**Kick-off: illuminated swing-arm bite indicator**

Carp anglers with several rods out want to see what each line does, not only hear the alarm. We will make a swing-arm bite indicator: an arm hinged at the bank stick, whose lit head clips to the line. It must show a fish pulling away and a fish swimming in, and must not sway in the wind. We plan 20,000 a year.

- **Mounting:** clamped on the 3/8 inch BSF stud (9.5 mm) between alarm and stick. Both clamp faces are up to 28 mm across.
- **Packing away:** it comes off by hand while the alarm stays clamped. The release takes 3 to 20 N of thumb force, and a plain pull must not open it.
- **Position, arm level:** the line sits 220 to 290 mm from the stick's axis and 60 to 90 mm below the alarm's foot.
- **Swing:** at least 40° above and below level.
- **Load on the line, arm level:** adjustable over at least 0.2 to 0.45 N, without loose parts. The setting changes with 2 to 8 N of hand force and holds with the arm upright.
- **Strike:** 0.3 mm line pulls free at a force adjustable over at least 1 to 2.5 N. Line of 0.4 mm must never be locked in.
- **Strength:** 5 N at the head, square to the arm, anywhere in the swing, including both ends.
- **Light:** the alarm's 2.5 mm mono socket gives 3 V, tip positive, already limited to 20 mA, while the alarm sounds. The glow must show from above and from the sides.
- **Colours:** four, blue first, from one set of tools.
- **Mass:** 100 g at most.
- **Environment:** rain, sun and knocks on the bank.

We are a plastics moulder with a small turning shop. Our presses mould one material at a time, and our tools carry three slides at most. Wiring and gluing are done by hand.

---

## What the line and the stick ask for

I put the clip 211 mm from the pivot. The pivot sits 46.7 mm in front of the stud, so the line is 258 mm out with the arm level.

Strength is set by 5 N square to the arm:

- At the pivot: 5 × 211 = 1,060 N·mm.
- At the plate's waist, with the arm at its lower stop: the lever grows to about 288 mm, so 1,440 N·mm.

## Choices weighed

| Question | Chosen | Rejected, and why |
|---|---|---|
| Setting the line load | 50 g weight sliding on the arm | Pivot spring: wound by half a turn, it changes by 40/180 = 22% over 40° of swing; the weight changes by about 8% at its heavy setting. Screw-on weights are loose parts |
| Power | Lead from the alarm | Cell in the head: 2 g adds 0.02 N and uses up the slack at the light end |
| Arm | 3 mm tube, lead inside | 2 mm rod: 1,010 N·mm / 0.785 mm³ = 1,290 MPa, and an outside lead would foul the weight |
| Removal | Plate stays, bracket slides off | One piece: the alarm must be unclamped every time |
| Line grip | Two balls, one sprung | Moulded jaws: no simple way to adjust the release |

## Hanging from the stud

The mounting plate has a 10 mm hole. Its block rises above the 4 mm ring only beyond 14 mm from the stud, so a 28 mm alarm foot seats flat. The waist is 7.2 by 4 mm: 1,440 / 19.2 mm³ = 75 MPa. Glass-filled nylon carries this even when damp, at roughly 100 MPa, but it is the most stressed moulding.

A T rail under the block takes the bracket's shoe, with 0.15 mm of play on each flank so that it slides across moulding scatter. A spring tongue in the shoe's floor lifts a square tooth 0.6 mm into a notch in the rail. A rounded detent would give way to a pull; the square face does not. A button in front frees it.

The bracket's bow drops the pivot 69 mm below the plate's underside, which puts the line about 77 mm below the alarm's foot. The bow is 9 by 4.2 mm. Just below its gusset it sees 5 × 260 / 21 mm³ = 62 MPa.

## A pivot that cannot be overtightened

The fork's cheeks straddle the bracket's eye. A 4.4 mm shoulder runs through both cheeks, and the nut tightens on its end. The shoulder is 14.5 mm long against 14.1 mm of plastic, so the nut cannot pinch the eye.

A notch in the eye meets a rib in the fork at 50° up and 55° down. At the lower stop the contact is about 3.8 mm from the axis: 1,060 / 3.8 = 280 N, over 31 mm², or 9 MPa.

## Arm and sliding weight

The tube has a 2 mm bore for the 1.6 mm lead. At the fork it sees 5 × 202 / 2.13 mm³ = 475 MPa, so it must be hard drawn, with a yield of 700 MPa or more.

The brass slider, weight and collar together, has 5.85 cm³ × 8.5 g/cm³ = 49.7 g. Its centre moves from 27 to 179 mm from the pivot and adds 0.06 to 0.41 N at the clip. Head and arm add an estimated 0.12 N.

An O-ring between collar and weight grips the arm. Screwing the collar in wedges the ring down a cone and raises the grip.

## Letting go of the line

The slit runs along the arm, as the line does. The line is pressed between two 3 mm balls and then runs freely beneath them. The spring is compressed by 1.1 mm at 1.28 N/mm, so it pushes with 1.4 N. Line of 0.3 mm meets the balls at about 25° and needs 0.92 times that, 1.3 N, before friction. A thumb screw changes the spring's length.

The screw's knob seats on the lens while the ball can still lift 0.75 mm, so 0.4 mm line always has a way out.

## Light, colour and rain

The LED sits in the ferrule, which joins arm to head. A prism in the lens turns its beam up into the cap and down into the foot, past the black jacket. Only the lens resin and the LED change with the colour. Since we mould one material at a time, jacket and lens are separate pieces. Potting in the ferrule and a rubber sleeve at the fork close the tube. A crimp on the lead bears on a web in the ferrule and keeps tugs off the solder joints.

## Pieces and how we make them

| Piece | Material | Process, and what it asks |
|---|---|---|
| Mounting plate | PA6-GF30 | Moulded, one slide from the nose; block cored out |
| Bracket | PA6-GF30 | Moulded, three slides; eye reamed |
| Fork | PA6-GF30 | Moulded; gap, window and socket draw along the arm |
| Ferrule | ASA | Moulded along its axis; stepped core pins |
| Jacket | ASA | Moulded; inside tapers one way for the core |
| Lens halves | PC | Moulded, gated into the cap; far half tapped |
| Pivot screw | Stainless 304 | Cold headed, slotted, thread rolled, blackened |
| Arm | Stainless 301 | Hard-drawn tube, cut, notched, deburred, blackened |
| Weight, collar, clip adjuster | Brass C360 | Turned and painted; room for thread run-out |
| Clip spring | Stainless 301 | Coiled from 0.3 mm wire |

Bought: M3 nut, 3 × 1.5 O-ring, two stainless balls, 3 mm LED, heat-shrink sleeves, lead seal, crimp, and a lead with moulded plug.

## Order of assembly

1. Bond the fixed ball into the near lens half, join the halves and lower them into the jacket. Fit sliding ball, spring and adjuster from outside.
2. Bond the arm into the fork. Thread on collar, O-ring and weight, and screw the weight to the collar. Bond on the ferrule.
3. Feed the lead through seal, fork, arm and ferrule, crimp it, thread on the sleeves, and solder the LED outside. Shrink the sleeves, draw the lead back and pot the LED.
4. Bond in the lead seal and bond on the head.
5. Hang the fork on the bracket with nut and screw, then slide the bracket on to the plate.

## Check against the brief

| Target | Verdict |
|---|---|
| 3/8 BSF stud, 28 mm faces | Met: 10 mm hole, flat out to 14 mm radius |
| Release at 3 to 20 N | To be tested: about 4 N expected in damp nylon and 6 N dry, close to the lower limit; a thicker tongue would raise it |
| No release by a pull | Met by the square tooth, whatever the button force |
| Line 220 to 290 mm out, 60 to 90 mm down | Met: 258 and about 77 mm |
| Swing of 40° each way | Met: 50° up, 55° down |
| Line load 0.2 to 0.45 N | Upper end met by calculation: 0.53 N. Lower end not shown: 0.18 N rests on the estimated 0.12 N, so head and arm must be weighed, and lightened if need be |
| Setting moves at 2 to 8 N and holds | To be tested: about 2 N expected when wet, more with the collar screwed in. The slider's own 0.5 N should not move it |
| Clip release 1 to 2.5 N | To be tested: estimated 0.75 to 2.8 N. With the knob seated, the spring gives 1.5 × 1.28 × 0.92 = 1.8 N; if friction doesn't add the rest, it must be stiffer |
| 0.4 mm line never locked | Met: 0.75 mm of lift remains |
| 5 N at the head | Up and down: met by calculation; the plate's waist at 75 MPa has the least margin of the mouldings. Sideways: twist in waist and bow to be worked out, then tested |
| 3 V, 20 mA | Current: met with the alarm's own limiter. Brightness: to be tested, as a blue LED itself needs about 3 V; choose it by its current at that voltage. Polarity: not shown yet, the tip's core must go to the anode |
| Glow from above and sides; rain, sun and knocks | To be tested |
| Four colours, one set of tools | Met |
| 100 g | Met: 80 g |
| No sway in wind | Not met yet: the play in pivot and rail must come down, then to be tested |

The weak spots follow from my choices. Pivot play lets the head move about 4 mm to either side, and the rail's play allows about 5 mm more when it is pushed. Both work against the ban on sway and stay open: the pivot's 0.1 mm and the rail's 0.15 mm of play must come down before production. Arm and head are bonded, which seals them, but neither LED nor O-ring can be replaced.

design.py (build123d, millimetres) builds the pieces and their assembly, and ends with product, the parts list, where each made piece names the folder of its shop programs. Its other words: bodies: what moves as one, the first standing still; joins: how the copies of a body hold; joints: a tree, each at 0 in the pose drawn; after: joints that move first; holds_by: the pair that keeps a setting, or hand, or load; flexible: thin and springy; stops: copies that meet at the end of a range; springs: their two ends; cables: drawn only; order: each copy with the way it comes from, and how far; show: about six seconds of the product at work; stands: false if it is held, hung or bolted down; mounted: what a wall, door or bench holds; comes_out: pulls right out; limbs: a latch, tab or flap that bends as part of its piece; yearly: how many are made in a year; spec: the ratings, loads, sizes and flows of such a product.

FILE: design.py
"""Illuminated swing-arm bite indicator for carp fishing."""
from functools import cache
from math import radians, sqrt, tan

from build123d import *


DRAFT, CORE_DRAFT = 1, 0.7
BOND = 0.1  # glue line of bonded seats
EDGE = 0.3  # chamfer on small metal pieces

# Mounting plate: x from the bracket's boss, z from the plate's underside
STUD_HOLE = 10  # passes the 3/8 BSF stud of a bite alarm
RING_D, RING_X, RING_ARC, PLATE_T, WAIST_ROOT = 15.2, 37.5, 122, 4, 9.5
BLOCK_ROWS = [(4.5, 9.6, 3.8), (7.5, 11.8, 5.5), (11, 12, 5.7), (15, 11.8, 5.2), (18.5, 8.8, 4.6), (22, 5.4, 4), (25.5, 4, 3.5)]  # x, width, height
NOSE_X, BLOCK_END = BLOCK_ROWS[0][0], 17
RAIL_NECK, RAIL_FOOT, RAIL_H, RAIL_LIP, RAIL_PLAY = 5.8, 7.8, 2.9, 1.2, 0.15  # T rail
RAIL_TIP, RAIL_POINT, LEAD_IN = 1.3, 2, 0.8
POCKET_W, POCKET_H, POCKET_Z = 6, 1.8, 1.8
NOTCH_X, NOTCH_W, NOTCH_L, NOTCH_TOP = 2.2, 2.7, 2.6, -1.7

# Bracket: from the boss's axis, with the shoe level
BOSS_D, SHOE_W, SHOE_BOTTOM, SHOE_TOP, SHOE_END, SHOE_R = 7.8, 12.4, 0, 4.7, 17.5, 0.5
TAB_X, TAB_TOP, TAB_BLEND, WINDOW_W, WINDOW_TOP = 2.4, 9.2, 2, 7.2, 5.4
SHOE_PLAY, MOUTH_L = 0.1, 1.4
PLATE_Z = SHOE_TOP + SHOE_PLAY
GUSSET_W, GUSSET = 8.6, [(-3.5, -7.5), (4, -2.3), (15, 0.3), (0, 1)]
BUTTON_X, BUTTON_L, BUTTON_W, BUTTON_LOW, BUTTON_TOP, GROOVE_X = -0.3, 1.4, 5.4, 3.3, 5.2, -1.2  # the button is set forward for the thumb
TONGUE_W, TONGUE_T, TONGUE_ROOT, TONGUE_SLOT, TONGUE_DIP = 3.6, 1.4, 14.5, 5.6, 4.4
TOOTH_W, TOOTH_TOP, TOOTH_LAND, TOOTH_L = 2.2, 2.9, 0.5, 2.3
BOW_W, BOW_T, BOW_MID, EYE = 9, 4.2, (-12.3, -25), (-9.2, -64)
EYE_D, EYE_W, EYE_HUB_D, PIVOT_BORE, PIVOT_PLAY = 13, 10, 7.6, 4.5, 0.1
TILT = 18
SWING_UP, SWING_DOWN = 50, 55

# Fork: x from the pivot, z from the arm's axis
PIVOT_Z, CHEEK_R, FORK_W, FORK_GAP = 19.3, 6.8, 14.4, 10.4
FORK_TOE, FORK_BOTTOM, CHEEK_ARC = (-12, -2), -3.1, (-13, 213)
FORK_WAIST_Z, FORK_FOOT_R, FOOT_ARC = 15, 3.4, (-148, 116)
RIB_TOP, RIB_T, CORE_W, CORE_END, SOCKET_BOSS_R = 11.2, 2, (8, 5), 1.4, 4.6
STOP_X, STOP_DROP = 2.2, 3.7  # the stop rib's corner, from the pivot
MOUTH_X, MOUTH_D, MOUTH_SLANT = -10.4, 5, 45  # the socket's countersink
NUT_AF, NUT_T, NUT_Y, NUT_BOSS_D = 5.5, 2.4, 6.9, 9.2  # ISO 4032 M3

# Pivot screw
SCREW_HEAD_D, SCREW_RIM, SCREW_HEAD_H, SCREW_SLOT, SCREW_TURN = 8, 1.3, 2.2, 0.8, -40
END_PLAY = 0.4  # of the screw and its nut in the fork
SHOULDER_D, SHOULDER_L = PIVOT_BORE - PIVOT_PLAY, FORK_W / 2 + NUT_Y + END_PLAY
SCREW_M, SCREW_PITCH, SCREW_L, RELIEF_D, RELIEF_L = 3, 0.5, 17.5, 2.4, 0.6

# Arm, lead and 2.5 mm jack plug
ARM_D, ARM_WALL, ARM_L, ARM_END = 3, 0.5, 198, 0
KEY_W, KEY_L, KEY_PLAY, ARM_CHAMFER, DEBURR = 1, 2, 0.05, 0.2, 0.1
LEAD_D, CORE_D = 1.6, 0.6
SEAL_D, SEAL_L, CRIMP_D, CRIMP_L = 2.4, 5.5, 2.5, 2
LEAD_DROOP = ((11, 0, 16.4), (1, 0, -0.45))
LEAD_LIES = [((28, 0, 11.5), (1, 0, -0.27)), ((43, 0, 6.4), (1, 0, -0.35)), ((62, -1.5, LEAD_D / 2), (1, -0.5, 0)),
             ((76, -12, LEAD_D / 2), (1, -0.8, 0)), ((105, -70, LEAD_D / 2), (0, -1, 0))]
PLUG_AT = (50, -115)
JACK_D, JACK_L, GRIP_D, GRIP_L, GRIP_TAIL = 2.5, 11.5, 6.5, 22, 8

# Weight: along the arm from its head end
WEIGHT_D, WEIGHT_L, WEIGHT_CHAMFER, WEIGHT_BORE, WEIGHT_X = 18, 24, 1.5, 3.2, -142
GLAND_M, GLAND_PITCH, GLAND_THREAD, CHAMBER_D, CHAMBER_DEPTH = 7, 0.75, 11.3, 6.3, 13
BRAKE_BORE, BRAKE_CORD, BRAKE_SQUEEZE, SEAT_D = 3, 1.5, 0.15, 6
COLLAR_D, COLLAR_HEAD, COLLAR_SHANK, COLLAR_GAP = 8, 3, 12.4, 0.5
COLLAR_NOSE_D, COLLAR_NOSE, COLLAR_RELIEF = 6, 2.8, 1.1
GLAND_MOUTH = COLLAR_D + 2 * COLLAR_GAP  # the collar's head can sink into this countersink

# Head: x from its middle, z from the arm's axis. Rows are z, front, back, width
HEAD_X = -211
LENS_ROWS = [(-18.5, -11.5, -0.4, 7.6), (-11.5, -11.6, 4.4, 9), (-4.5, -11.7, 8.2, 10),
             (2.5, -11.8, 10.3, 10.6), (9.5, -11.9, 11.1, 10.9), (16.5, -12, 11.3, 11.1)]  # the foot is set in to pass through the jacket
JACKET_ROWS = [*LENS_ROWS[:-1], (16.5, -11.3, 11.3, 10.8)]  # its rim draws in to meet the cap
CAP_ROWS = [(7, -13.2, 12.3, 12.9), (14, -12.8, 12.1, 12.6), (20.8, -11, 10.2, 11.6)]
LENS_WALL, JACKET_WALL, ROOM_FLOOR = 1.5, 1.15, -8
BAND_SLANT, BAND_TOP, BAND_BOTTOM = 13, 11.2, -8.4
TAIL = [(3.4, -9.2), (-1.4, -16.8)]
LENS_WINDOW, LENS_WINDOW_AT = (10, 4), (-5, -12.4)
FLARE = [(3, 1, 11.6, 19), (7, 1.2, 11.6, 16.5), (11, 0.3, 10.7, 12), (14, 0, 10.2, 10.2)]  # x, drop, width, height
NECK_X = FLARE[-1][0]
PEG_D, PEG_L, PEG_BOSS, PEGS = 1.4, 1.6, 1.8, [(-9.2, 7), (-6, -16.3)]
PRISM_X, PRISM_WEB, PRISM_V = -3.2, 1, 3

# Line clip: y from the slit's middle
SLIT_W, SLIT_FLOOR, SLIT_MOUTH, CLIP_Z = 1.2, 13.2, 1, 15.5
FLOOR_LINE, FLOOR_R = [(-13, 17), (-3, SLIT_FLOOR), (12.5, SLIT_FLOOR)], 2.2
SLIT_FOOT = SLIT_FLOOR - FLOOR_R - EDGE
EAR_POCKETS, EAR_POCKET_Y = [(-6, 17.1, 4.4, 3.2), (6.2, 16.4, 4.8, 4.6)], 4  # x, z, length, height
BALL_D, BALL_BORE = 3, 3.2
SPRING_D, SPRING_WIRE, SPRING_FREE, SPRING_COILS = 2.4, 0.3, 6.6, 6
ADJUSTER_M, ADJUSTER_PITCH, ADJUSTER_SHANK, ADJUSTER_GAP = 5, 0.5, 4, 0.4
ADJUSTER_NOSE_D, ADJUSTER_NOSE, ADJUSTER_RELIEF = 4.3, 0.4, 1.1
KNOB_D, KNOB_L, CUP_D, CUP_DEPTH = 6.5, 2.5, 2.6, 4.8
CLIP_BOSS_D, CLIP_BOSS_Y, CLIP_THREAD, CLIP_HOLE_DEPTH = 7, 7, 4.2, 5
ADJUSTER_Y = CLIP_BOSS_Y + ADJUSTER_GAP - ADJUSTER_SHANK
SPRING_Y = BALL_D / 2 + sqrt(BALL_D**2 - (SPRING_D - 2 * SPRING_WIRE) ** 2) / 2
SPRING_L = ADJUSTER_Y + CUP_DEPTH - SPRING_Y
BALL_TRAVEL = ADJUSTER_Y - BALL_D / 2 - sqrt(BALL_D**2 - CUP_D**2) / 2

# Ferrule and LED: along the arm from the jacket's neck
FERRULE_D, FERRULE_L = 10.5, 6
SPIGOT_D, SPIGOT_L, CHAMBER, WEB_T = 7, 12, (4.6, 3), 1
LUG_W, LUG_H, LUG_L = 1.6, 0.6, 3
ARM_SEAT = ARM_END - ARM_L - HEAD_X - NECK_X
LED_D, LED_L, LED_FLANGE_D, LED_FLANGE, LEG_D, LEG_L, LEG_PITCH = 3, 5.2, 3.8, 1, 0.5, 4, 2.54  # T-1 lamp with cropped legs
SLEEVE_D, SLEEVE_L, JOINT_D, JOINT_L = 1.5, 4.5, 1, 3.5
SLACK_R, SLACK_L = 0.9, 1.8  # the cores' spare length lies in one turn between sleeves and sheath

ARM_Z = -LENS_ROWS[0][0]
UP, DOWN = (Align.CENTER, Align.CENTER, Align.MIN), (Align.CENTER, Align.CENTER, Align.MAX)
FORWARD = (Align.MIN, Align.CENTER, Align.MIN)


def side_plane(y):
    """The plane at y, with its normal toward -y."""
    return Plane.XZ.offset(-y)


def rail_taper(x):
    return (x - BLOCK_END) * tan(radians(CORE_DRAFT))


def t_rail(stations, play=0):
    """The rail, or with play its channel, through stations of x and lead-in. It widens toward the ring; the shoe's lips hang on its foot."""
    with BuildPart() as rail:
        for x, ease in stations:
            grow = rail_taper(x) + ease / 2
            neck, foot = (width / 2 + grow + play + ease / 2 for width in (RAIL_NECK, RAIL_FOOT))
            lip, sole = grow - RAIL_LIP, -RAIL_H - grow - play
            half = [(neck, 0), (neck, lip), (foot, lip), (foot, sole)]
            with BuildSketch(Plane.YZ.offset(x)):
                Polygon(*[(-y, z) for y, z in half], *reversed(half), align=None)
        loft(ruled=True)
    return rail.part


def plate_pocket(front):
    """The block's core-out, open at the nose"""
    with BuildPart() as pocket:
        with BuildSketch(Plane.YZ.offset(BLOCK_END)):
            with Locations((0, POCKET_Z)):
                RectangleRounded(POCKET_W, POCKET_H, SHOE_R)
        extrude(amount=front - BLOCK_END, taper=-CORE_DRAFT)
    return pocket.part


def make_mounting_plate():
    with BuildPart() as block:
        for x, width, height in BLOCK_ROWS:
            with BuildSketch(Plane.YZ.offset(x)) as section:
                half = [(width / 2, -1), (width / 2 - 0.15, 0.7 * height), (width / 3, height)]
                Polygon(*half, *[(-y, z) for y, z in reversed(half)], align=None)
                fillet(section.vertices().filter_by(lambda v: v.Y > 0), 1)
        loft()
        split(bisect_by=Plane.XY)
    with BuildPart() as plate:
        # Ring and waist
        with BuildSketch():
            with BuildLine():
                ring = CenterArc((RING_X, 0), RING_D / 2, -RING_ARC, 2 * RING_ARC)
                left = TangentArc(ring @ 1, (BLOCK_END, WAIST_ROOT / 2), tangent=ring % 1)
                right = TangentArc(ring @ 0, (BLOCK_END, -WAIST_ROOT / 2), tangent=-(ring % 0))
                Line(left @ 1, right @ 1)
            make_face()
        extrude(amount=PLATE_T)
        draft(plate.faces().filter_by(GeomType.CYLINDER), Plane.XY, DRAFT)
        with Locations((RING_X, 0)):
            Cone(STUD_HOLE / 2, STUD_HOLE / 2 + PLATE_T * tan(radians(DRAFT)), PLATE_T, align=UP, mode=Mode.SUBTRACT)
        fillet(plate.edges().group_by(Axis.Z)[-1].filter_by(GeomType.CIRCLE), 0.5)
        add(block.part)
        # The nose's corners clear the radius at the foot of the shoe's tab
        with Locations(*[Pos(NOSE_X, side * SHOE_W / 2) * Rot(Y=45) for side in (-1, 1)]):
            Box(SHOE_R * sqrt(2), SHOE_W - WINDOW_W + 1, SHOE_R * sqrt(2), mode=Mode.SUBTRACT)
        # T rail with a pointed tip, and the notch for the latch
        add(t_rail([(RAIL_TIP, -LEAD_IN), (RAIL_TIP + RAIL_POINT, 0), (BLOCK_END, 0)]))
        with Locations((NOTCH_X, 0, NOTCH_TOP)):
            Box(NOTCH_L, NOTCH_W, RAIL_H, align=(Align.MIN, Align.CENTER, Align.MAX), mode=Mode.SUBTRACT)
        add(plate_pocket(0), mode=Mode.SUBTRACT)
    return plate.part


def shoe_floor(x):
    """The height of the channel's floor."""
    return PLATE_Z - RAIL_H - RAIL_PLAY - rail_taper(x)


def shoe_channel(end):
    """The rail's channel with its flared mouth, and the window under the tab."""
    with BuildPart() as channel:
        with Locations((0, 0, PLATE_Z)):
            add(t_rail([(TAB_X, 0), (SHOE_END - MOUTH_L, 0), (SHOE_END, LEAD_IN), (end, LEAD_IN)], RAIL_PLAY))
        with Locations((TAB_X, 0, SHOE_TOP)):
            Box(end - TAB_X, WINDOW_W, WINDOW_TOP - SHOE_TOP, align=FORWARD)
    return channel.part


def button_groove(height):
    """The groove in the boss, round the button."""
    with BuildPart() as groove:
        with Locations((GROOVE_X, 0, shoe_floor(TAB_X))):
            Box(TAB_X - GROOVE_X, WINDOW_W, height, align=FORWARD)
            with Locations((0, 0, -TONGUE_T)):
                Box(BUTTON_X - GROOVE_X, TONGUE_SLOT, TONGUE_T, align=FORWARD)
    return groove.part


def tongue_slot(depth):
    """Frees the tongue from the shoe's floor, from below"""
    front = BUTTON_X - EDGE
    with BuildPart() as slot:
        with BuildSketch(Plane(origin=(front, 0, shoe_floor(TAB_X)))):
            Rectangle(TONGUE_ROOT - front, TONGUE_SLOT, align=(Align.MIN, Align.CENTER))
        extrude(amount=-depth, taper=-CORE_DRAFT)
    return slot.part


def make_bracket(bore=PIVOT_BORE):
    with BuildPart() as bracket:
        # Shoe, end tab and cross boss
        with BuildSketch(Plane.XZ) as side:
            Polygon((0, SHOE_BOTTOM), (SHOE_END, SHOE_BOTTOM), (SHOE_END, SHOE_TOP), (NOSE_X, SHOE_TOP), (NOSE_X, TAB_TOP),
                    (TAB_X + 0.2, TAB_TOP), (TAB_X, SHOE_BOTTOM + 1), align=None)
            Circle(BOSS_D / 2)
            fillet(side.vertices().filter_by(lambda v: v.Y == TAB_TOP or v.X > TAB_X + 1), SHOE_R)
            fillet(side.vertices().filter_by(lambda v: v.X < TAB_X + 1 and v.Y < SHOE_TOP), TAB_BLEND)
        extrude(amount=SHOE_W / 2, both=True, taper=DRAFT)
        # Bow, a flat oval in section
        with BuildLine(Plane.XZ) as path:
            ThreePointArc((0, 0), BOW_MID, EYE)
        with BuildSketch(Plane(origin=(0, 0, 0), x_dir=(0, 1, 0), z_dir=path.line % 0)) as section:
            Ellipse(BOW_W, BOW_T / 2)
            Rectangle(BOW_W, 2 * BOW_T, mode=Mode.INTERSECT)
            fillet([v for v in section.vertices() if abs(v.Y) > 1], 1.5)
        sweep(path=path.line)
        fillet(bracket.edges(Select.NEW), 1)
        # Gusset from the bow to the shoe's underside
        with BuildSketch(Plane.XZ):
            Polygon(*GUSSET, align=None)
        extrude(amount=GUSSET_W / 2, both=True, taper=DRAFT)
        # Eye
        with BuildSketch(Plane.XZ):
            with Locations(EYE):
                Circle(EYE_D / 2)
        extrude(amount=EYE_W / 2, both=True, taper=DRAFT)
        with Locations(Plane.XZ * Pos(EYE)):
            Cylinder(bore / 2, EYE_W, mode=Mode.SUBTRACT)
        # The ends of this notch meet the fork's stop rib
        up, down = Pos(EYE) * Rot(Z=-SWING_UP), Pos(EYE) * Rot(Z=SWING_DOWN)
        corners = [up * Pos(STOP_X, 0), up * Pos(STOP_X, -EYE_D), Pos(EYE) * Pos(EYE_D, -EYE_D),
                   down * Pos(EYE_D, -STOP_DROP), down * Pos(0, -STOP_DROP)]
        with BuildSketch(Plane.XZ):
            Polygon(*[corner.position for corner in corners], align=None)
            with Locations(EYE):
                Circle(EYE_HUB_D / 2, mode=Mode.SUBTRACT)
        extrude(amount=EYE_W / 2, both=True, taper=-CORE_DRAFT, mode=Mode.SUBTRACT)
        add([shoe_channel(SHOE_END + 1), button_groove(TAB_TOP), tongue_slot(BOSS_D)], mode=Mode.SUBTRACT)
        # Latch: a spring tongue in the floor, with a square tooth for the rail's notch
        root, back, top = TONGUE_ROOT + EDGE, BUTTON_X + BUTTON_L, shoe_floor(TAB_X)
        with BuildSketch(Plane.XZ):
            Polygon((BUTTON_X, top - TONGUE_T), (TAB_X, top - TONGUE_T), (root, shoe_floor(root) - TONGUE_T), (root, shoe_floor(root)),
                    (TAB_X, top), (back, top), (back, BUTTON_LOW), (BUTTON_X, BUTTON_LOW), align=None)
        extrude(amount=TONGUE_W / 2, both=True)
        with BuildSketch(Plane.XZ):
            Polygon((TAB_X, top - EDGE), (TAB_X + TOOTH_L + EDGE, top - EDGE), (TAB_X + TOOTH_LAND, TOOTH_TOP), (TAB_X, TOOTH_TOP), align=None)
        extrude(amount=TOOTH_W / 2, both=True)
        # Its button stands in front of the tab; pressed down, it frees the plate
        with Locations((BUTTON_X, 0, BUTTON_LOW)):
            Box(BUTTON_L, BUTTON_W, BUTTON_TOP - BUTTON_LOW, align=FORWARD)
        fillet(bracket.edges(Select.LAST).group_by(Axis.Z)[-1], EDGE)
    return bracket.part


def fork_cores(front):
    """The fork's hollows that draw along the arm, from x = front."""
    grow = -front * tan(radians(CORE_DRAFT))
    with BuildPart() as cores:
        # Gap between the cheeks, less the stop rib
        with BuildSketch(Plane.YZ.offset(front)):
            with Locations((0, RIB_TOP - grow)):
                Rectangle(FORK_GAP + 2 * grow, PIVOT_Z, align=(Align.CENTER, Align.MIN))
        extrude(amount=CHEEK_R + 1 - front, taper=CORE_DRAFT)
        with Locations((STOP_X, 0, 0)):
            Box(CHEEK_R, FORK_W, PIVOT_Z - STOP_DROP, align=FORWARD, mode=Mode.SUBTRACT)
        # Window under the cross rib
        with BuildSketch(Plane.YZ.offset(front)) as window:
            (wide, narrow), high = CORE_W, RIB_TOP - RIB_T
            Polygon((-narrow / 2, 3), (narrow / 2, 3), (wide / 2, high), (-wide / 2, high), align=None)
            Circle(SOCKET_BOSS_R, mode=Mode.SUBTRACT)
            fillet(window.vertices(), 0.5)
        extrude(amount=CORE_END - front, taper=CORE_DRAFT)
        # Arm socket with its countersunk mouth and its key, and the lead's exit
        for depth, d in ((0, MOUTH_D), (1, ARM_D - 2 * BOND)):
            with BuildSketch(Plane(Pos(MOUTH_X + 2 * depth - 0.5) * Rot(Y=-MOUTH_SLANT))):
                Ellipse(d / 2 * sqrt(2), d / 2)
        loft()
        with Locations(Plane.YZ.offset(ARM_END)):
            Cylinder(ARM_D / 2 + BOND, ARM_END - front, align=DOWN)
            with Locations((ARM_D / 2, 0)):
                Box(ARM_D / 2, KEY_W - KEY_PLAY, KEY_L - EDGE, align=DOWN, mode=Mode.SUBTRACT)
            Cylinder(SEAL_D / 2, 2 * CHEEK_R)
    return cores.part


def make_fork():
    with BuildPart() as fork:
        with BuildSketch(Plane.XZ):
            with BuildLine():
                cheek = CenterArc((0, PIVOT_Z), CHEEK_R, *CHEEK_ARC)
                TangentArc(cheek @ 1, FORK_TOE, tangent=cheek % 1)
                Polyline(FORK_TOE, (FORK_TOE[0], -ARM_Z), cheek @ 0 - (cheek % 0) * 2 * ARM_Z, cheek @ 0)
            make_face()
        extrude(amount=FORK_W / 2 + 0.5, both=True, taper=DRAFT)
        # The cheeks draw in to a round foot about the arm
        with BuildSketch(Plane.YZ.offset(-PIVOT_Z)):
            with BuildLine():
                foot = CenterArc((0, FORK_BOTTOM + FORK_FOOT_R), FORK_FOOT_R, *FOOT_ARC)
                for end, side in ((0, -1), (1, 1)):
                    waist = (side * FORK_W / 2, FORK_WAIST_Z)
                    Spline(foot @ end, waist, tangents=[side * (foot % end), (0, 1)])
                    Polyline(waist, (side * FORK_W / 2, 2 * PIVOT_Z), (0, 2 * PIVOT_Z))
            make_face()
        extrude(amount=2 * PIVOT_Z, mode=Mode.INTERSECT)
        fillet(fork.edges(Select.NEW), 0.5)
        add(fork_cores(FORK_TOE[0] - 1), mode=Mode.SUBTRACT)
        # Pivot holes; the nut's boss and pocket
        with BuildSketch(side_plane(NUT_Y + NUT_T)):
            with Locations((0, PIVOT_Z)):
                Circle(NUT_BOSS_D / 2)
        extrude(amount=NUT_T + EDGE, taper=-5)
        with BuildSketch(side_plane(NUT_Y)):
            with Locations((0, PIVOT_Z)):
                RegularPolygon(NUT_AF / 2 + 0.08, 6, major_radius=False)
        extrude(amount=-NUT_T, mode=Mode.SUBTRACT)
        with Locations(Plane.XZ * Pos(0, PIVOT_Z)):
            Cylinder(PIVOT_BORE / 2, 2 * FORK_W, mode=Mode.SUBTRACT)
    return fork.part


def make_pivot_screw():
    """Its shoulder runs through both cheeks, and the nut locks on the shoulder's end, clear of its pocket's floor, so that the cheeks never pinch the eye."""
    with BuildPart() as screw:
        with BuildSketch(Plane.XZ):
            with BuildLine():
                Polyline((0, SCREW_HEAD_H), (0, -SCREW_L), (SCREW_M / 2, -SCREW_L), (SCREW_M / 2, -SHOULDER_L - RELIEF_L),
                         (RELIEF_D / 2, -SHOULDER_L - RELIEF_L), (RELIEF_D / 2, -SHOULDER_L), (SHOULDER_D / 2, -SHOULDER_L),
                         (SHOULDER_D / 2, 0), (SCREW_HEAD_D / 2, 0), (SCREW_HEAD_D / 2, SCREW_RIM))
                TangentArc((0, SCREW_HEAD_H), (SCREW_HEAD_D / 2, SCREW_RIM), tangent=(1, 0))
            make_face()
        revolve(axis=Axis.Z)
        chamfer(screw.edges().sort_by(Axis.Z)[0], EDGE)
        with Locations((0, 0, SCREW_HEAD_H / 2)):
            Box(2 * SCREW_HEAD_D, SCREW_SLOT, SCREW_HEAD_H, align=UP, mode=Mode.SUBTRACT)
    return screw.part


def make_pivot_nut():
    with BuildPart() as nut:
        with BuildSketch():
            RegularPolygon(NUT_AF / 2, 6, major_radius=False)
            Circle(SCREW_M / 2, mode=Mode.SUBTRACT)
        extrude(amount=NUT_T)
    return nut.part

def make_arm():
    with BuildPart() as arm:
        Cylinder(ARM_D / 2, ARM_L, align=UP)
        chamfer(arm.edges().filter_by(GeomType.CIRCLE), ARM_CHAMFER)  # leads the brake ring on
        Hole(ARM_D / 2 - ARM_WALL)
        chamfer(arm.edges().filter_by(GeomType.CIRCLE).group_by(SortBy.RADIUS)[0], DEBURR)
        # Notches in line, for the keys of fork and ferrule that set the head upright
        with Locations((ARM_D / 2, 0, 0), (ARM_D / 2, 0, ARM_L)):
            Box(ARM_D, KEY_W, 2 * KEY_L, mode=Mode.SUBTRACT)
    return arm.part


def make_lead_seal():
    """Stretched over the lead: it seals the fork's exit and stands out of it as a bend relief"""
    with BuildPart() as seal:
        Cylinder(SEAL_D / 2, SEAL_L, align=UP)
        Hole(LEAD_D / 2)
    return seal.part


def make_lead_crimp():
    """Crimped on the lead's sheath; it bears on the ferrule's web and keeps a tug off the solder joints"""
    with BuildPart() as crimp:
        Cylinder(CRIMP_D / 2, CRIMP_L, align=UP)
        Hole(LEAD_D / 2)
    return crimp.part


def make_weight():
    with BuildPart() as weight:
        Cylinder(WEIGHT_D / 2, WEIGHT_L, align=UP)
        chamfer(weight.edges().filter_by(GeomType.CIRCLE), WEIGHT_CHAMFER)
        with Locations((0, 0, WEIGHT_L)):
            CounterBoreHole(WEIGHT_BORE / 2, CHAMBER_D / 2, CHAMBER_DEPTH)
            CounterSinkHole(GLAND_M / 2, GLAND_MOUTH / 2, GLAND_THREAD, counter_sink_angle=90)
        # The cone that wedges the brake ring on to the arm
        with Locations((0, 0, WEIGHT_L - CHAMBER_DEPTH)):
            Cone(0, SEAT_D / 2, SEAT_D / 2, align=DOWN, mode=Mode.SUBTRACT)
        chamfer(weight.edges().filter_by(GeomType.CIRCLE).group_by(Axis.Z)[0].sort_by(SortBy.RADIUS)[0], EDGE)
    return weight.part


def thumb_screw(m, shank, nose_d, nose, relief, head_d, head_l):
    """From its tip: a plain nose, the thread, a relief and a knurled head."""
    with BuildPart() as screw:
        with Locations((0, 0, nose)):
            Cylinder(m / 2, shank - nose - relief, align=UP)
        chamfer(screw.edges().sort_by(Axis.Z)[0], (m - nose_d) / 2)
        with Locations((0, 0, shank)):
            Cylinder(head_d / 2, head_l, align=UP)
        chamfer(screw.edges().sort_by(Axis.Z)[-1], EDGE)
        Cylinder(nose_d / 2, shank, align=UP)
    return screw.part


def make_weight_collar():
    with BuildPart() as collar:
        add(thumb_screw(GLAND_M, COLLAR_SHANK, COLLAR_NOSE_D, COLLAR_NOSE, COLLAR_RELIEF, COLLAR_D, COLLAR_HEAD))
        Hole(WEIGHT_BORE / 2)
    return collar.part


def make_brake_ring():
    """Squeezed 18% between arm, cone and collar; a third of a turn more packs it solid and locks the weight; drawn round"""
    with BuildPart() as ring:
        Torus((BRAKE_BORE + BRAKE_CORD) / 2, BRAKE_CORD / 2)
    return ring.part


def head_body(rows, grow=0):
    """A loft through round-ended sections; its sloping back grows by a quarter more."""
    with BuildPart() as body:
        for z, front, back, width in rows:
            front, back = front - grow, back + 1.25 * grow
            with BuildSketch(Plane.XY.offset(z)):
                with Locations(((front + back) / 2, 0)):
                    SlotOverall(back - front, width + 2 * grow)
        loft()
    return body.part


BAND_EDGE = Plane(Pos(Z=BAND_TOP) * Rot(Y=BAND_SLANT))


def make_jacket():
    with BuildPart() as jacket:
        for x, drop, width, height in FLARE:
            with BuildSketch(Plane.YZ.offset(x)):
                with Locations((0, -drop)):
                    Ellipse(height / 2, width / 2, rotation=90)
        loft()
        add(head_body(JACKET_ROWS, BOND + JACKET_WALL))
        fillet(jacket.edges(Select.NEW), 3)
        add(head_body(LENS_ROWS, BOND), mode=Mode.SUBTRACT)
        split(bisect_by=BAND_EDGE, keep=Keep.BOTTOM)
        # The lower edge slants likewise and runs into a tail down the back
        with BuildSketch(Plane.XZ):
            knee, tip = TAIL
            Polygon((-NECK_X, BAND_BOTTOM + NECK_X * tan(radians(BAND_SLANT))), (-NECK_X, -2 * ARM_Z), (NECK_X, -2 * ARM_Z),
                    (NECK_X, tip[1]), tip, knee, align=None)
        extrude(amount=NECK_X, both=True, taper=-DRAFT, mode=Mode.SUBTRACT)
        add(spigot_seat(NECK_X), mode=Mode.SUBTRACT)
    return jacket.part


def line_slit():
    """The +y half of the slit, with its flared mouth. Its floor is rounded at both ends and lifts the line over the jacket's rim."""
    top = CAP_ROWS[-1][0]
    with BuildPart() as slit:
        with BuildSketch(Plane.YZ.offset(-NECK_X)):
            Polygon((0, SLIT_FOOT), (SLIT_W / 2, SLIT_FOOT), (SLIT_W / 2, top - 2 * SLIT_MOUTH),
                    (SLIT_W / 2 + 1.5 * SLIT_MOUTH, top + SLIT_MOUTH), (0, top + SLIT_MOUTH), align=None)
        extrude(amount=2 * NECK_X)
        with BuildSketch(Plane.XZ) as floor:
            Polygon((FLOOR_LINE[0][0], 0), (FLOOR_LINE[-1][0], 0), *reversed(FLOOR_LINE), align=None)
            fillet(floor.vertices().filter_by(lambda v: v.Y > SLIT_FOOT), FLOOR_R)
        extrude(amount=SLIT_W, both=True, mode=Mode.SUBTRACT)
    return slit.part


def floor_strip(play=0):
    """Here the near half reaches across the joint, so that the line runs on no seam"""
    with BuildPart() as strip:
        with Locations((0, 0, SLIT_FOOT - play)):
            Box(2 * NECK_X, SLIT_W / 2, NECK_X, align=(Align.CENTER, Align.MIN, Align.MIN))
    return strip.part


def spigot_seat(length):
    """The ferrule's seat through jacket and lens, with the keyway for its lug."""
    with BuildPart() as seat:
        with Locations(Plane.YZ):
            Cylinder(SPIGOT_D / 2 + BOND, length, align=UP)
        start = NECK_X - LUG_L - EDGE
        with Locations((start, 0, -SPIGOT_D / 2 - LUG_H - BOND)):
            Box(length - start, LUG_W + BOND, SPIGOT_D / 2, align=FORWARD)
    return seat.part


@cache
def lens_half():
    """What both halves share, on the +y side."""
    with BuildPart() as cap:
        add(head_body(CAP_ROWS))
        fillet(cap.edges().group_by(Axis.Z)[-1], 1.5)
        split(bisect_by=BAND_EDGE)
    with BuildPart() as room:
        with BuildSketch(Plane.XZ):
            Polygon((-NECK_X, ROOM_FLOOR), (NECK_X, ROOM_FLOOR), *[(x, z - LENS_WALL) for x, z in reversed(FLOOR_LINE)], align=None)
            with Locations(PEGS[0]):
                Circle(PEG_BOSS, mode=Mode.SUBTRACT)
            # The V of this prism turns the LED's beam up into the cap and down into the foot
            with Locations((PRISM_X, 0)):
                side = PRISM_WEB + PRISM_V
                half = [(0, side), (-side, side), (-side, PRISM_V)]
                Polygon(*half, (-PRISM_WEB, 0), *[(x, -z) for x, z in reversed(half)], align=None, mode=Mode.SUBTRACT)
        extrude(amount=-NECK_X / 2, taper=DRAFT)
        add(head_body(LENS_ROWS, -LENS_WALL), mode=Mode.INTERSECT)
    with BuildPart() as half:
        add(head_body(LENS_ROWS))
        fillet(half.edges().group_by(Axis.Z)[0], 2)
        split(bisect_by=BAND_EDGE, keep=Keep.BOTTOM)
        add(cap.part)
        add(room.part, mode=Mode.SUBTRACT)
        split(bisect_by=Plane.XZ, keep=Keep.BOTTOM)
        add(line_slit(), mode=Mode.SUBTRACT)
        # Core-outs in the ear beside the ball
        with BuildSketch(Plane.XZ):
            for x, z, length, height in EAR_POCKETS:
                with Locations((x, z)):
                    RectangleRounded(length, height, 1.2)
        extrude(amount=-EAR_POCKET_Y, taper=3, mode=Mode.SUBTRACT)
        # Window, and half of the ferrule's seat
        with BuildSketch(Plane.XZ):
            with Locations(LENS_WINDOW_AT):
                RectangleRounded(*LENS_WINDOW, 1.5, rotation=-BAND_SLANT)
        extrude(amount=-NECK_X, taper=-2, mode=Mode.SUBTRACT)
        add(spigot_seat(NECK_X), mode=Mode.SUBTRACT)
    return half.part


def make_near_lens():
    with BuildPart() as lens:
        add(lens_half())
        add(floor_strip(), mode=Mode.INTERSECT)
        add(lens_half().mirror(Plane.XZ))
        # Seat of the fixed ball, and the pegs
        with Locations(Plane.XZ * Pos(0, CLIP_Z)):
            Cylinder(BALL_BORE / 2, BALL_D, align=UP, mode=Mode.SUBTRACT)
        with BuildSketch(Plane.XZ):
            with Locations(*PEGS):
                Circle(PEG_D / 2)
        extrude(amount=-PEG_L, taper=3)
    return lens.part


def make_far_lens(tapped=True):
    with BuildPart() as lens:
        add(lens_half())
        add(floor_strip(BOND), mode=Mode.SUBTRACT)
        # Seat and thread for the adjuster, the sprung ball's bore, and the peg holes
        seat = side_plane(CLIP_BOSS_Y) * Pos(0, CLIP_Z)
        with BuildSketch(seat):
            Circle(CLIP_BOSS_D / 2)
        extrude(amount=CLIP_BOSS_Y - EAR_POCKET_Y - EDGE, taper=-3)
        core = (ADJUSTER_M - ADJUSTER_PITCH) / 2
        with Locations(seat):
            Cylinder(BALL_BORE / 2, CLIP_BOSS_Y, align=UP, mode=Mode.SUBTRACT)
            Cylinder(core, CLIP_HOLE_DEPTH, align=UP, mode=Mode.SUBTRACT)
            with Locations((0, 0, CLIP_HOLE_DEPTH)):
                Cone(core, 0, 0.6 * core, align=UP, mode=Mode.SUBTRACT)
            if tapped:
                Cylinder(ADJUSTER_M / 2, CLIP_THREAD, align=UP, mode=Mode.SUBTRACT)
        with BuildSketch(Plane.XZ):
            with Locations(*PEGS):
                Circle(PEG_D / 2 + BOND)
        extrude(amount=-PEG_L - EDGE, mode=Mode.SUBTRACT)
    return lens.part


def make_clip_ball():
    with BuildPart() as ball:
        Sphere(BALL_D / 2)
    return ball.part


def make_clip_spring():
    with BuildPart() as spring:
        Cylinder(SPRING_D / 2, SPRING_L, align=UP)
        Hole(SPRING_D / 2 - SPRING_WIRE)
    return spring.part


def make_clip_adjuster():
    """A thumb screw, hollow for the spring. Its knob seats on the lens while the ball can still lift 0.75, so it never traps the line"""
    with BuildPart() as adjuster:
        add(thumb_screw(ADJUSTER_M, ADJUSTER_SHANK, ADJUSTER_NOSE_D, ADJUSTER_NOSE, ADJUSTER_RELIEF, KNOB_D, KNOB_L))
        Cylinder(CUP_D / 2, CUP_DEPTH, align=UP, mode=Mode.SUBTRACT)
    return adjuster.part


def make_ferrule():
    with BuildPart() as ferrule:
        with BuildSketch():
            Circle(FERRULE_D / 2)
        extrude(amount=FERRULE_L, taper=DRAFT)
        fillet(ferrule.edges().sort_by(Axis.Z)[-1], 0.6)
        # Spigot, and the lug that keys it to the jacket
        with BuildSketch():
            Circle(SPIGOT_D / 2)
        extrude(amount=-SPIGOT_L, taper=CORE_DRAFT)
        Box(SPIGOT_D / 2 + LUG_H, LUG_W, LUG_L, align=(Align.MIN, Align.CENTER, Align.MAX))
        # The arm's socket with its key
        with Locations((0, 0, FERRULE_L)):
            Hole(ARM_D / 2 + BOND, FERRULE_L - ARM_SEAT)
        with Locations((0, ARM_D / 2, ARM_SEAT)):
            Box(KEY_W - KEY_PLAY, ARM_D / 2, KEY_L - EDGE, align=UP)
        # A seat for the LED's flange, a chamber for its joints and the crimp, and the lead's hole through the web
        with Locations(Pos(Z=-SPIGOT_L) * Rot(X=180)):
            CounterBoreHole(ARM_D / 2 - ARM_WALL, LED_FLANGE_D / 2 + BOND, LED_FLANGE)
        with BuildSketch(Plane.XY.offset(-SPIGOT_L)):
            SlotOverall(*CHAMBER)
        extrude(amount=SPIGOT_L + ARM_SEAT - WEB_T, taper=CORE_DRAFT, mode=Mode.SUBTRACT)
    return ferrule.part


def make_led():
    with BuildPart() as led:
        Cylinder(LED_D / 2, LED_L, align=UP)
        fillet(led.edges().sort_by(Axis.Z)[-1], LED_D / 2 - 0.1)
        Cylinder(LED_FLANGE_D / 2, LED_FLANGE, align=UP)
        with GridLocations(LEG_PITCH, 0, 2, 1):
            Cylinder(LEG_D / 2, LEG_L, align=DOWN)
    return led.part


def make_sleeve():
    """As shrunk on to the LED's leg, with room for the soldered lap joint"""
    with BuildPart() as sleeve:
        Cylinder(SLEEVE_D / 2, SLEEVE_L, align=UP)
        Hole(LEG_D / 2)
        Cylinder(JOINT_D / 2, JOINT_L, align=UP, mode=Mode.SUBTRACT)
    return sleeve.part


def make_plug_grip():
    """Lies at the end of the lead"""
    with BuildPart() as grip:
        Cone(LEAD_D, GRIP_D / 2, GRIP_TAIL, align=UP)
        extrude(grip.faces().sort_by(Axis.Z)[-1], GRIP_L - GRIP_TAIL)
        fillet(grip.edges().sort_by(Axis.Z)[-1], 1)
    return grip.part


def make_plug_pin():
    """Fits the 2.5 mm jack socket of a bite alarm"""
    with BuildPart() as pin:
        Cylinder(JACK_D / 2, JACK_L, align=UP)
        chamfer(pin.edges().sort_by(Axis.Z)[-1], 0.7)
        with Locations((0, 0, JACK_L - JACK_D)):
            Torus(JACK_D / 2 + 0.5, 0.8, mode=Mode.SUBTRACT)
    return pin.part


along, sideways = Rot(Y=90), Rot(X=-90)
arm_axis = Pos(Z=ARM_Z)
pivot = arm_axis * Pos(Z=PIVOT_Z)
shoe = pivot * Rot(Y=-TILT) * Pos(-EYE[0], 0, -EYE[1])
plate = shoe * Pos(Z=PLATE_Z)
slider = arm_axis * Pos(WEIGHT_X) * along
head = arm_axis * Pos(HEAD_X)
clip = head * Pos(Z=CLIP_Z) * sideways
lamp = head * Pos(NECK_X - SPIGOT_L + LED_FLANGE) * Rot(Y=-90)
crimp = head * Pos(NECK_X + ARM_SEAT - WEB_T - CRIMP_L) * along
plug = Pos(*PLUG_AT, GRIP_D / 2) * Rot(Y=-90)
COLLAR_Z = WEIGHT_L - COLLAR_SHANK

if __name__ == "__main__":
    assembly = Compound(children=[
        plate * make_mounting_plate(),  # Mounting plate-1
        shoe * make_bracket(),  # Bracket-1
        arm_axis * make_fork(),  # Fork-1
        pivot * Pos(Y=-FORK_W / 2) * Rot(90, 0, SCREW_TURN) * make_pivot_screw(),  # Pivot screw-1
        pivot * Pos(Y=NUT_Y + END_PLAY) * sideways * make_pivot_nut(),  # Pivot nut-1
        arm_axis * Pos(ARM_END - ARM_L) * along * Rot(Z=90) * make_arm(),  # Arm-1
        arm_axis * Pos(ARM_END) * along * make_lead_seal(),  # Lead seal-1
        crimp * make_lead_crimp(),  # Lead crimp-1
        slider * make_weight(),  # Weight-1
        slider * Pos(Z=COLLAR_Z + BRAKE_SQUEEZE - BRAKE_CORD / 2) * make_brake_ring(),  # Brake ring-1
        slider * Pos(Z=COLLAR_Z) * make_weight_collar(),  # Weight collar-1
        head * Pos(NECK_X) * along * make_ferrule(),  # Ferrule-1
        head * make_jacket(),  # Jacket-1
        head * make_near_lens(),  # Near lens-1
        head * make_far_lens(),  # Far lens-1
        *[clip * Pos(Z=side * BALL_D / 2) * make_clip_ball() for side in (-1, 1)],  # Clip ball
        clip * Pos(Z=SPRING_Y) * make_clip_spring(),  # Clip spring-1
        clip * Pos(Z=ADJUSTER_Y) * make_clip_adjuster(),  # Clip adjuster-1
        lamp * make_led(),  # LED-1
        *[lamp * Pos(side * LEG_PITCH / 2, 0, -SLEEVE_L) * make_sleeve() for side in (-1, 1)],  # Sleeve
        plug * make_plug_grip(),  # Plug grip-1
        plug * Pos(Z=GRIP_L) * make_plug_pin(),  # Plug pin-1
    ])


def at(place, x=0, y=0, z=0):
    return list((place * Pos(x, y, z)).position)


X, Y, Z, TO_HEAD, NEAR, BELOW = [1, 0, 0], [0, 1, 0], [0, 0, 1], [-1, 0, 0], [0, -1, 0], [0, 0, -1]
OFF_PLATE = at(Rot(Y=-TILT), -1)
NYLON, JACK = {"material": "PA6-GF30", "finish": "#3c4047 plastic"}, "2.5 mm mono jack plug, moulded on its two-core lead"
LENS = {"material": "PC", "finish": "#0a50ff clear plastic"}
WEIGHT_TRAVEL = [HEAD_X + NECK_X + FERRULE_L - WEIGHT_X, FORK_TOE[0] - WEIGHT_X - COLLAR_Z - COLLAR_SHANK - COLLAR_HEAD]
COLLAR_TURNS = [360 * travel / GLAND_PITCH for travel in (COLLAR_NOSE - COLLAR_SHANK, COLLAR_GAP)]
ADJUSTER_TURNS = [360 * travel / ADJUSTER_PITCH for travel in (ADJUSTER_GAP + ADJUSTER_NOSE - ADJUSTER_SHANK, ADJUSTER_GAP)]
LEAD_END = at(lamp, z=-SLEEVE_L - SLACK_L)  # the sheath stands proud of the crimp, so that no core bends over brass
LEAD_WAY = [["arm", LEAD_END, X], ["arm", at(arm_axis, ARM_END + SEAL_L), X], ["arm", *LEAD_DROOP],
            *[["plate", point, way] for point, way in LEAD_LIES], ["plate", at(plug), TO_HEAD]]


def core_way(side):
    """From the LED's leg through the sheath to the plug. With its slack pulled straight, the sleeve waits clear of the joint for soldering"""
    slack = Pos(LEAD_END) * Rot(Y=-90) * Rot(Z=90 - 90 * side) * Helix(SLACK_L, SLACK_L, SLACK_R)
    return [*[["arm", at(lamp, side * LEG_PITCH / 2, 0, -z), X] for z in (LEG_L, SLEEVE_L)],
            *[["arm", list(slack @ t), list(-(slack % t))] for t in (0.75, 0.5, 0.25)],
            *[[body, at(Pos(point), z=side * CORE_D / 2), way] for body, point, way in LEAD_WAY]]


product = {
    "name": "Illuminated swing-arm fishing bite indicator",
    "yearly": 20000,
    "pieces": {
        "Mounting plate": {"folder": "mounting_plate", **NYLON},
        "Bracket": {"folder": "bracket", **NYLON},
        "Fork": {"folder": "fork", **NYLON},
        "Pivot screw": {"folder": "pivot_screw", "material": "stainless steel 304", "finish": "blackened steel",
                        "threads": [{"male": True, "d": SCREW_M, "pitch": SCREW_PITCH, "from": [0, 0, -SCREW_L], "to": [0, 0, -SHOULDER_L - RELIEF_L]}]},
        "Pivot nut": {"bought": "ISO4032 M3", "material": "stainless steel 304", "finish": "stainless steel"},  # fitted with thread lock
        "Arm": {"folder": "arm", "material": "stainless spring steel 301", "finish": "blackened steel"},
        "Lead seal": {"bought": "rubber cable sleeve 1.5 x 0.45, cut to length", "material": "rubber CR", "finish": "black rubber", "grams": 0.02},
        "Lead crimp": {"bought": "brass crimp sleeve 2.5 x 2", "material": "brass C260", "finish": "brass", "grams": 0.05},
        "Weight": {"folder": "weight", "material": "brass C360", "finish": "#26282e paint",
                   "threads": [{"male": False, "d": GLAND_M, "pitch": GLAND_PITCH, "from": [0, 0, WEIGHT_L - (GLAND_MOUTH - GLAND_M) / 2], "to": [0, 0, WEIGHT_L - GLAND_THREAD]}]},
        "Brake ring": {"bought": "ORING 3x1.5", "material": "rubber EPDM"},
        "Weight collar": {"folder": "weight_collar", "material": "brass C360", "finish": "#26282e paint",
                          "threads": [{"male": True, "d": GLAND_M, "pitch": GLAND_PITCH, "from": [0, 0, COLLAR_NOSE], "to": [0, 0, COLLAR_SHANK - COLLAR_RELIEF]}]},
        "Ferrule": {"folder": "ferrule", "material": "ASA", "finish": "#303237 plastic"},
        "Jacket": {"folder": "jacket", "material": "ASA", "finish": "#37383c plastic"},
        "Near lens": {"folder": "near_lens", **LENS},
        "Far lens": {"folder": "far_lens", **LENS,
                     "threads": [{"male": False, "d": ADJUSTER_M, "pitch": ADJUSTER_PITCH, "from": [0, CLIP_BOSS_Y, CLIP_Z], "to": [0, CLIP_BOSS_Y - CLIP_THREAD, CLIP_Z]}]},
        "Clip ball": {"bought": "BALL 3", "material": "stainless steel 316"},
        "Clip spring": {"folder": "clip_spring", "material": "stainless spring steel 301", "finish": "stainless steel"},
        "Clip adjuster": {"folder": "clip_adjuster", "material": "brass C360", "finish": "#26282e paint",
                          "threads": [{"male": True, "d": ADJUSTER_M, "pitch": ADJUSTER_PITCH, "from": [0, 0, ADJUSTER_NOSE], "to": [0, 0, ADJUSTER_SHANK - ADJUSTER_RELIEF]}]},
        "LED": {"bought": "LED 3", "finish": "#3c8cff clear plastic"},
        "Sleeve": {"bought": "thin-wall heat-shrink sleeve 1.5/0.5", "material": "HDPE", "finish": "black rubber", "grams": 0.01,
                   "flexible": True},
        "Plug grip": {"bought": JACK, "material": "PVC", "finish": "black plastic", "grams": 1.2},
        "Plug pin": {"bought": JACK, "material": "brass C360", "finish": "chrome", "grams": 0.5},
    },
    "bodies": {
        "plate": ["Mounting plate-1"],
        "bracket": ["Bracket-1"],
        "arm": ["Fork-1", "Pivot screw-1", "Pivot nut-1", "Arm-1", "Lead seal-1", "Lead crimp-1", "Ferrule-1", "Jacket-1",
                "Near lens-1", "Far lens-1", "Clip ball-1", "Clip spring-1", "LED-1", "Sleeve-1", "Sleeve-2"],
        "weight": ["Weight-1", "Brake ring-1"],
        "collar": ["Weight collar-1"],
        "ball": ["Clip ball-2"],
        "adjuster": ["Clip adjuster-1"],
    },
    "joins": [["Arm-1", "Fork-1", "glue"], ["Ferrule-1", "Arm-1", "glue"], ["Jacket-1", "Ferrule-1", "glue"], ["LED-1", "Ferrule-1", "glue"],
              ["Near lens-1", "Far lens-1", "glue"], ["Near lens-1", "Jacket-1", "glue"], ["Far lens-1", "Jacket-1", "glue"],
              ["Clip ball-1", "Near lens-1", "glue"], ["Lead seal-1", "Fork-1", "glue"],
              ["Lead crimp-1", "Ferrule-1", "glue"],  # potted in the chamber with the LED's joints
              ["Sleeve-1", "LED-1", "press"], ["Sleeve-2", "LED-1", "press"]],  # the sleeves are shrunk on by heat

    "joints": [
        {"name": "release", "type": "slide", "on": "plate", "moves": "bracket", "at": at(plate), "axis": OFF_PLATE,
         "range": [0, SHOE_END], "after": {"latch": TONGUE_DIP}, "comes_out": True, "holds_by": ["Mounting plate-1", "Bracket-1"]},
        {"name": "swing", "type": "hinge", "on": "bracket", "moves": "arm", "at": at(pivot), "axis": Y,
         "range": [-SWING_DOWN - TILT, SWING_UP - TILT], "holds_by": "posed"},  # in use the line holds it up; else it falls to its stop
        {"name": "weight", "type": "slide", "on": "arm", "moves": "weight", "at": at(slider), "axis": X,
         "range": WEIGHT_TRAVEL, "holds_by": ["Brake ring-1", "Arm-1"]},  # it can also be turned on the arm
        {"name": "brake", "type": "screw", "on": "weight", "moves": "collar", "at": at(slider), "axis": TO_HEAD, "pitch": GLAND_PITCH,
         "range": COLLAR_TURNS, "comes_out": True, "holds_by": ["Brake ring-1", "Weight collar-1"]},
        {"name": "clip", "type": "slide", "on": "arm", "moves": "ball", "at": at(clip), "axis": Y, "range": [0, BALL_TRAVEL]},  # the ball also rolls
        {"name": "adjust", "type": "screw", "on": "arm", "moves": "adjuster", "at": at(clip), "axis": NEAR, "pitch": ADJUSTER_PITCH,
         "range": ADJUSTER_TURNS, "comes_out": True, "holds_by": ["Clip spring-1", "Clip adjuster-1"]},  # it comes out, with spring and ball, for cleaning
    ],
    "stops": [
        {"joint": "release", "at": 0, "between": ["Mounting plate-1", "Bracket-1"]},
        *[{"joint": "swing", "at": end - TILT, "between": ["Fork-1", "Bracket-1"]} for end in (-SWING_DOWN, SWING_UP)],
        {"joint": "weight", "at": WEIGHT_TRAVEL[0], "between": ["Weight-1", "Ferrule-1"]},
        {"joint": "weight", "at": WEIGHT_TRAVEL[1], "between": ["Weight collar-1", "Fork-1"]},
        {"joint": "brake", "at": COLLAR_TURNS[1], "between": ["Weight collar-1", "Weight-1"]},
        {"joint": "clip", "at": 0, "between": ["Clip ball-2", "Clip ball-1"]},
        {"joint": "clip", "at": BALL_TRAVEL, "between": ["Clip ball-2", "Clip adjuster-1"]},
        {"joint": "adjust", "at": ADJUSTER_TURNS[1], "between": ["Clip adjuster-1", "Far lens-1"]},
    ],
    "limbs": [{"name": "latch", "of": "Bracket-1", "box": [[BUTTON_X - 0.1, -BUTTON_W / 2 - 0.02, 0], [TONGUE_ROOT - 0.1, BUTTON_W / 2 + 0.02, BUTTON_TOP + 0.1]],
               "at": at(shoe, TONGUE_ROOT, 0, shoe_floor(TONGUE_ROOT) - TONGUE_T / 2), "axis": NEAR, "range": [0, TONGUE_DIP]}],
    "springs": [{"copy": "Clip spring-1", "from": ["ball", at(clip, z=SPRING_Y)], "to": ["adjuster", at(clip, z=SPRING_Y + SPRING_L)]}],
    "cables": [
        {"d": LEAD_D, "finish": "black rubber", "through": LEAD_WAY},
        *[{"d": CORE_D, "finish": colour, "through": core_way(side)} for side, colour in ((1, "red plastic"), (-1, "black plastic"))],
    ],
    "order": [
        {"group": "near half", "steps": [{"put": ["Near lens-1"]}, {"put": ["Clip ball-1"], "from": Y, "travel": 10}]},
        {"group": "head", "steps": [
            {"put": ["Far lens-1"]},
            {"put": ["@near half"], "from": NEAR, "travel": 15},
            {"put": ["Jacket-1"], "from": BELOW, "travel": 40},
            *[{"put": [name], "from": Y, "travel": 15} for name in ("Clip ball-2", "Clip spring-1", "Clip adjuster-1")]]},
        {"group": "wired arm", "steps": [
            {"put": ["Fork-1"]},
            {"put": ["Arm-1"], "from": TO_HEAD, "travel": 20},
            # the ring goes on free, and the weight is screwed to the collar after it
            *[{"put": [name], "from": TO_HEAD, "travel": 95} for name in ("Weight collar-1", "Brake ring-1", "Weight-1")],
            {"put": ["Ferrule-1"], "from": TO_HEAD, "travel": 25},
            {"put": ["Plug grip-1", "Plug pin-1"], "from": Z, "travel": 20},  # its lead is fed through seal, fork and arm, and out of the ferrule
            {"put": ["Lead crimp-1"], "from": TO_HEAD, "travel": 25}]},
        # The LED is soldered to the cores outside the ferrule; then the sleeves, threaded on the cores before, are slid over the joints and shrunk
        {"group": "lamp", "steps": [{"put": ["LED-1"]}, {"put": ["Sleeve-1", "Sleeve-2"], "from": X, "travel": 8}]},
        {"group": "swinger", "steps": [
            {"put": ["@wired arm"]},
            {"put": ["@lamp"], "from": TO_HEAD, "travel": 25},  # as the lead is drawn back
            {"put": ["Lead seal-1"], "from": X, "travel": 10},
            {"put": ["@head"], "from": TO_HEAD, "travel": 25}]},
        {"put": ["Bracket-1"]},
        {"put": ["@swinger"], "from": BELOW, "travel": 25},
        {"put": ["Pivot nut-1"], "from": Y, "travel": 10},
        {"put": ["Pivot screw-1"], "from": NEAR, "travel": 25},
        {"put": ["Mounting plate-1"], "from": at(Rot(Y=-TILT), 1), "travel": 25},
    ],
    "show": [{"move": {"weight": 80}, "seconds": 1.2}, {"move": {"swing": TILT}, "seconds": 0.8}, {"light": True, "seconds": 0.4},
             {"move": {"swing": 31}, "seconds": 0.7}, {"move": {"swing": 2}, "seconds": 0.9}, {"move": {"swing": 31}, "seconds": 0.8},
             {"move": {"swing": 0, "weight": 0}, "seconds": 1.3}],
    "stands": False,
    "mounted": ["Mounting plate-1"],
    "spec": {"volts": 3, "watts": 0.06, "use": "outdoor", "grams": 80,  # the alarm holds the battery, the switch and the series resistor
             "loads": [{"joint": "swing", "newtons": 5}]},  # the arm's fall to its stop; a line leaves the clip at under 4 N
}
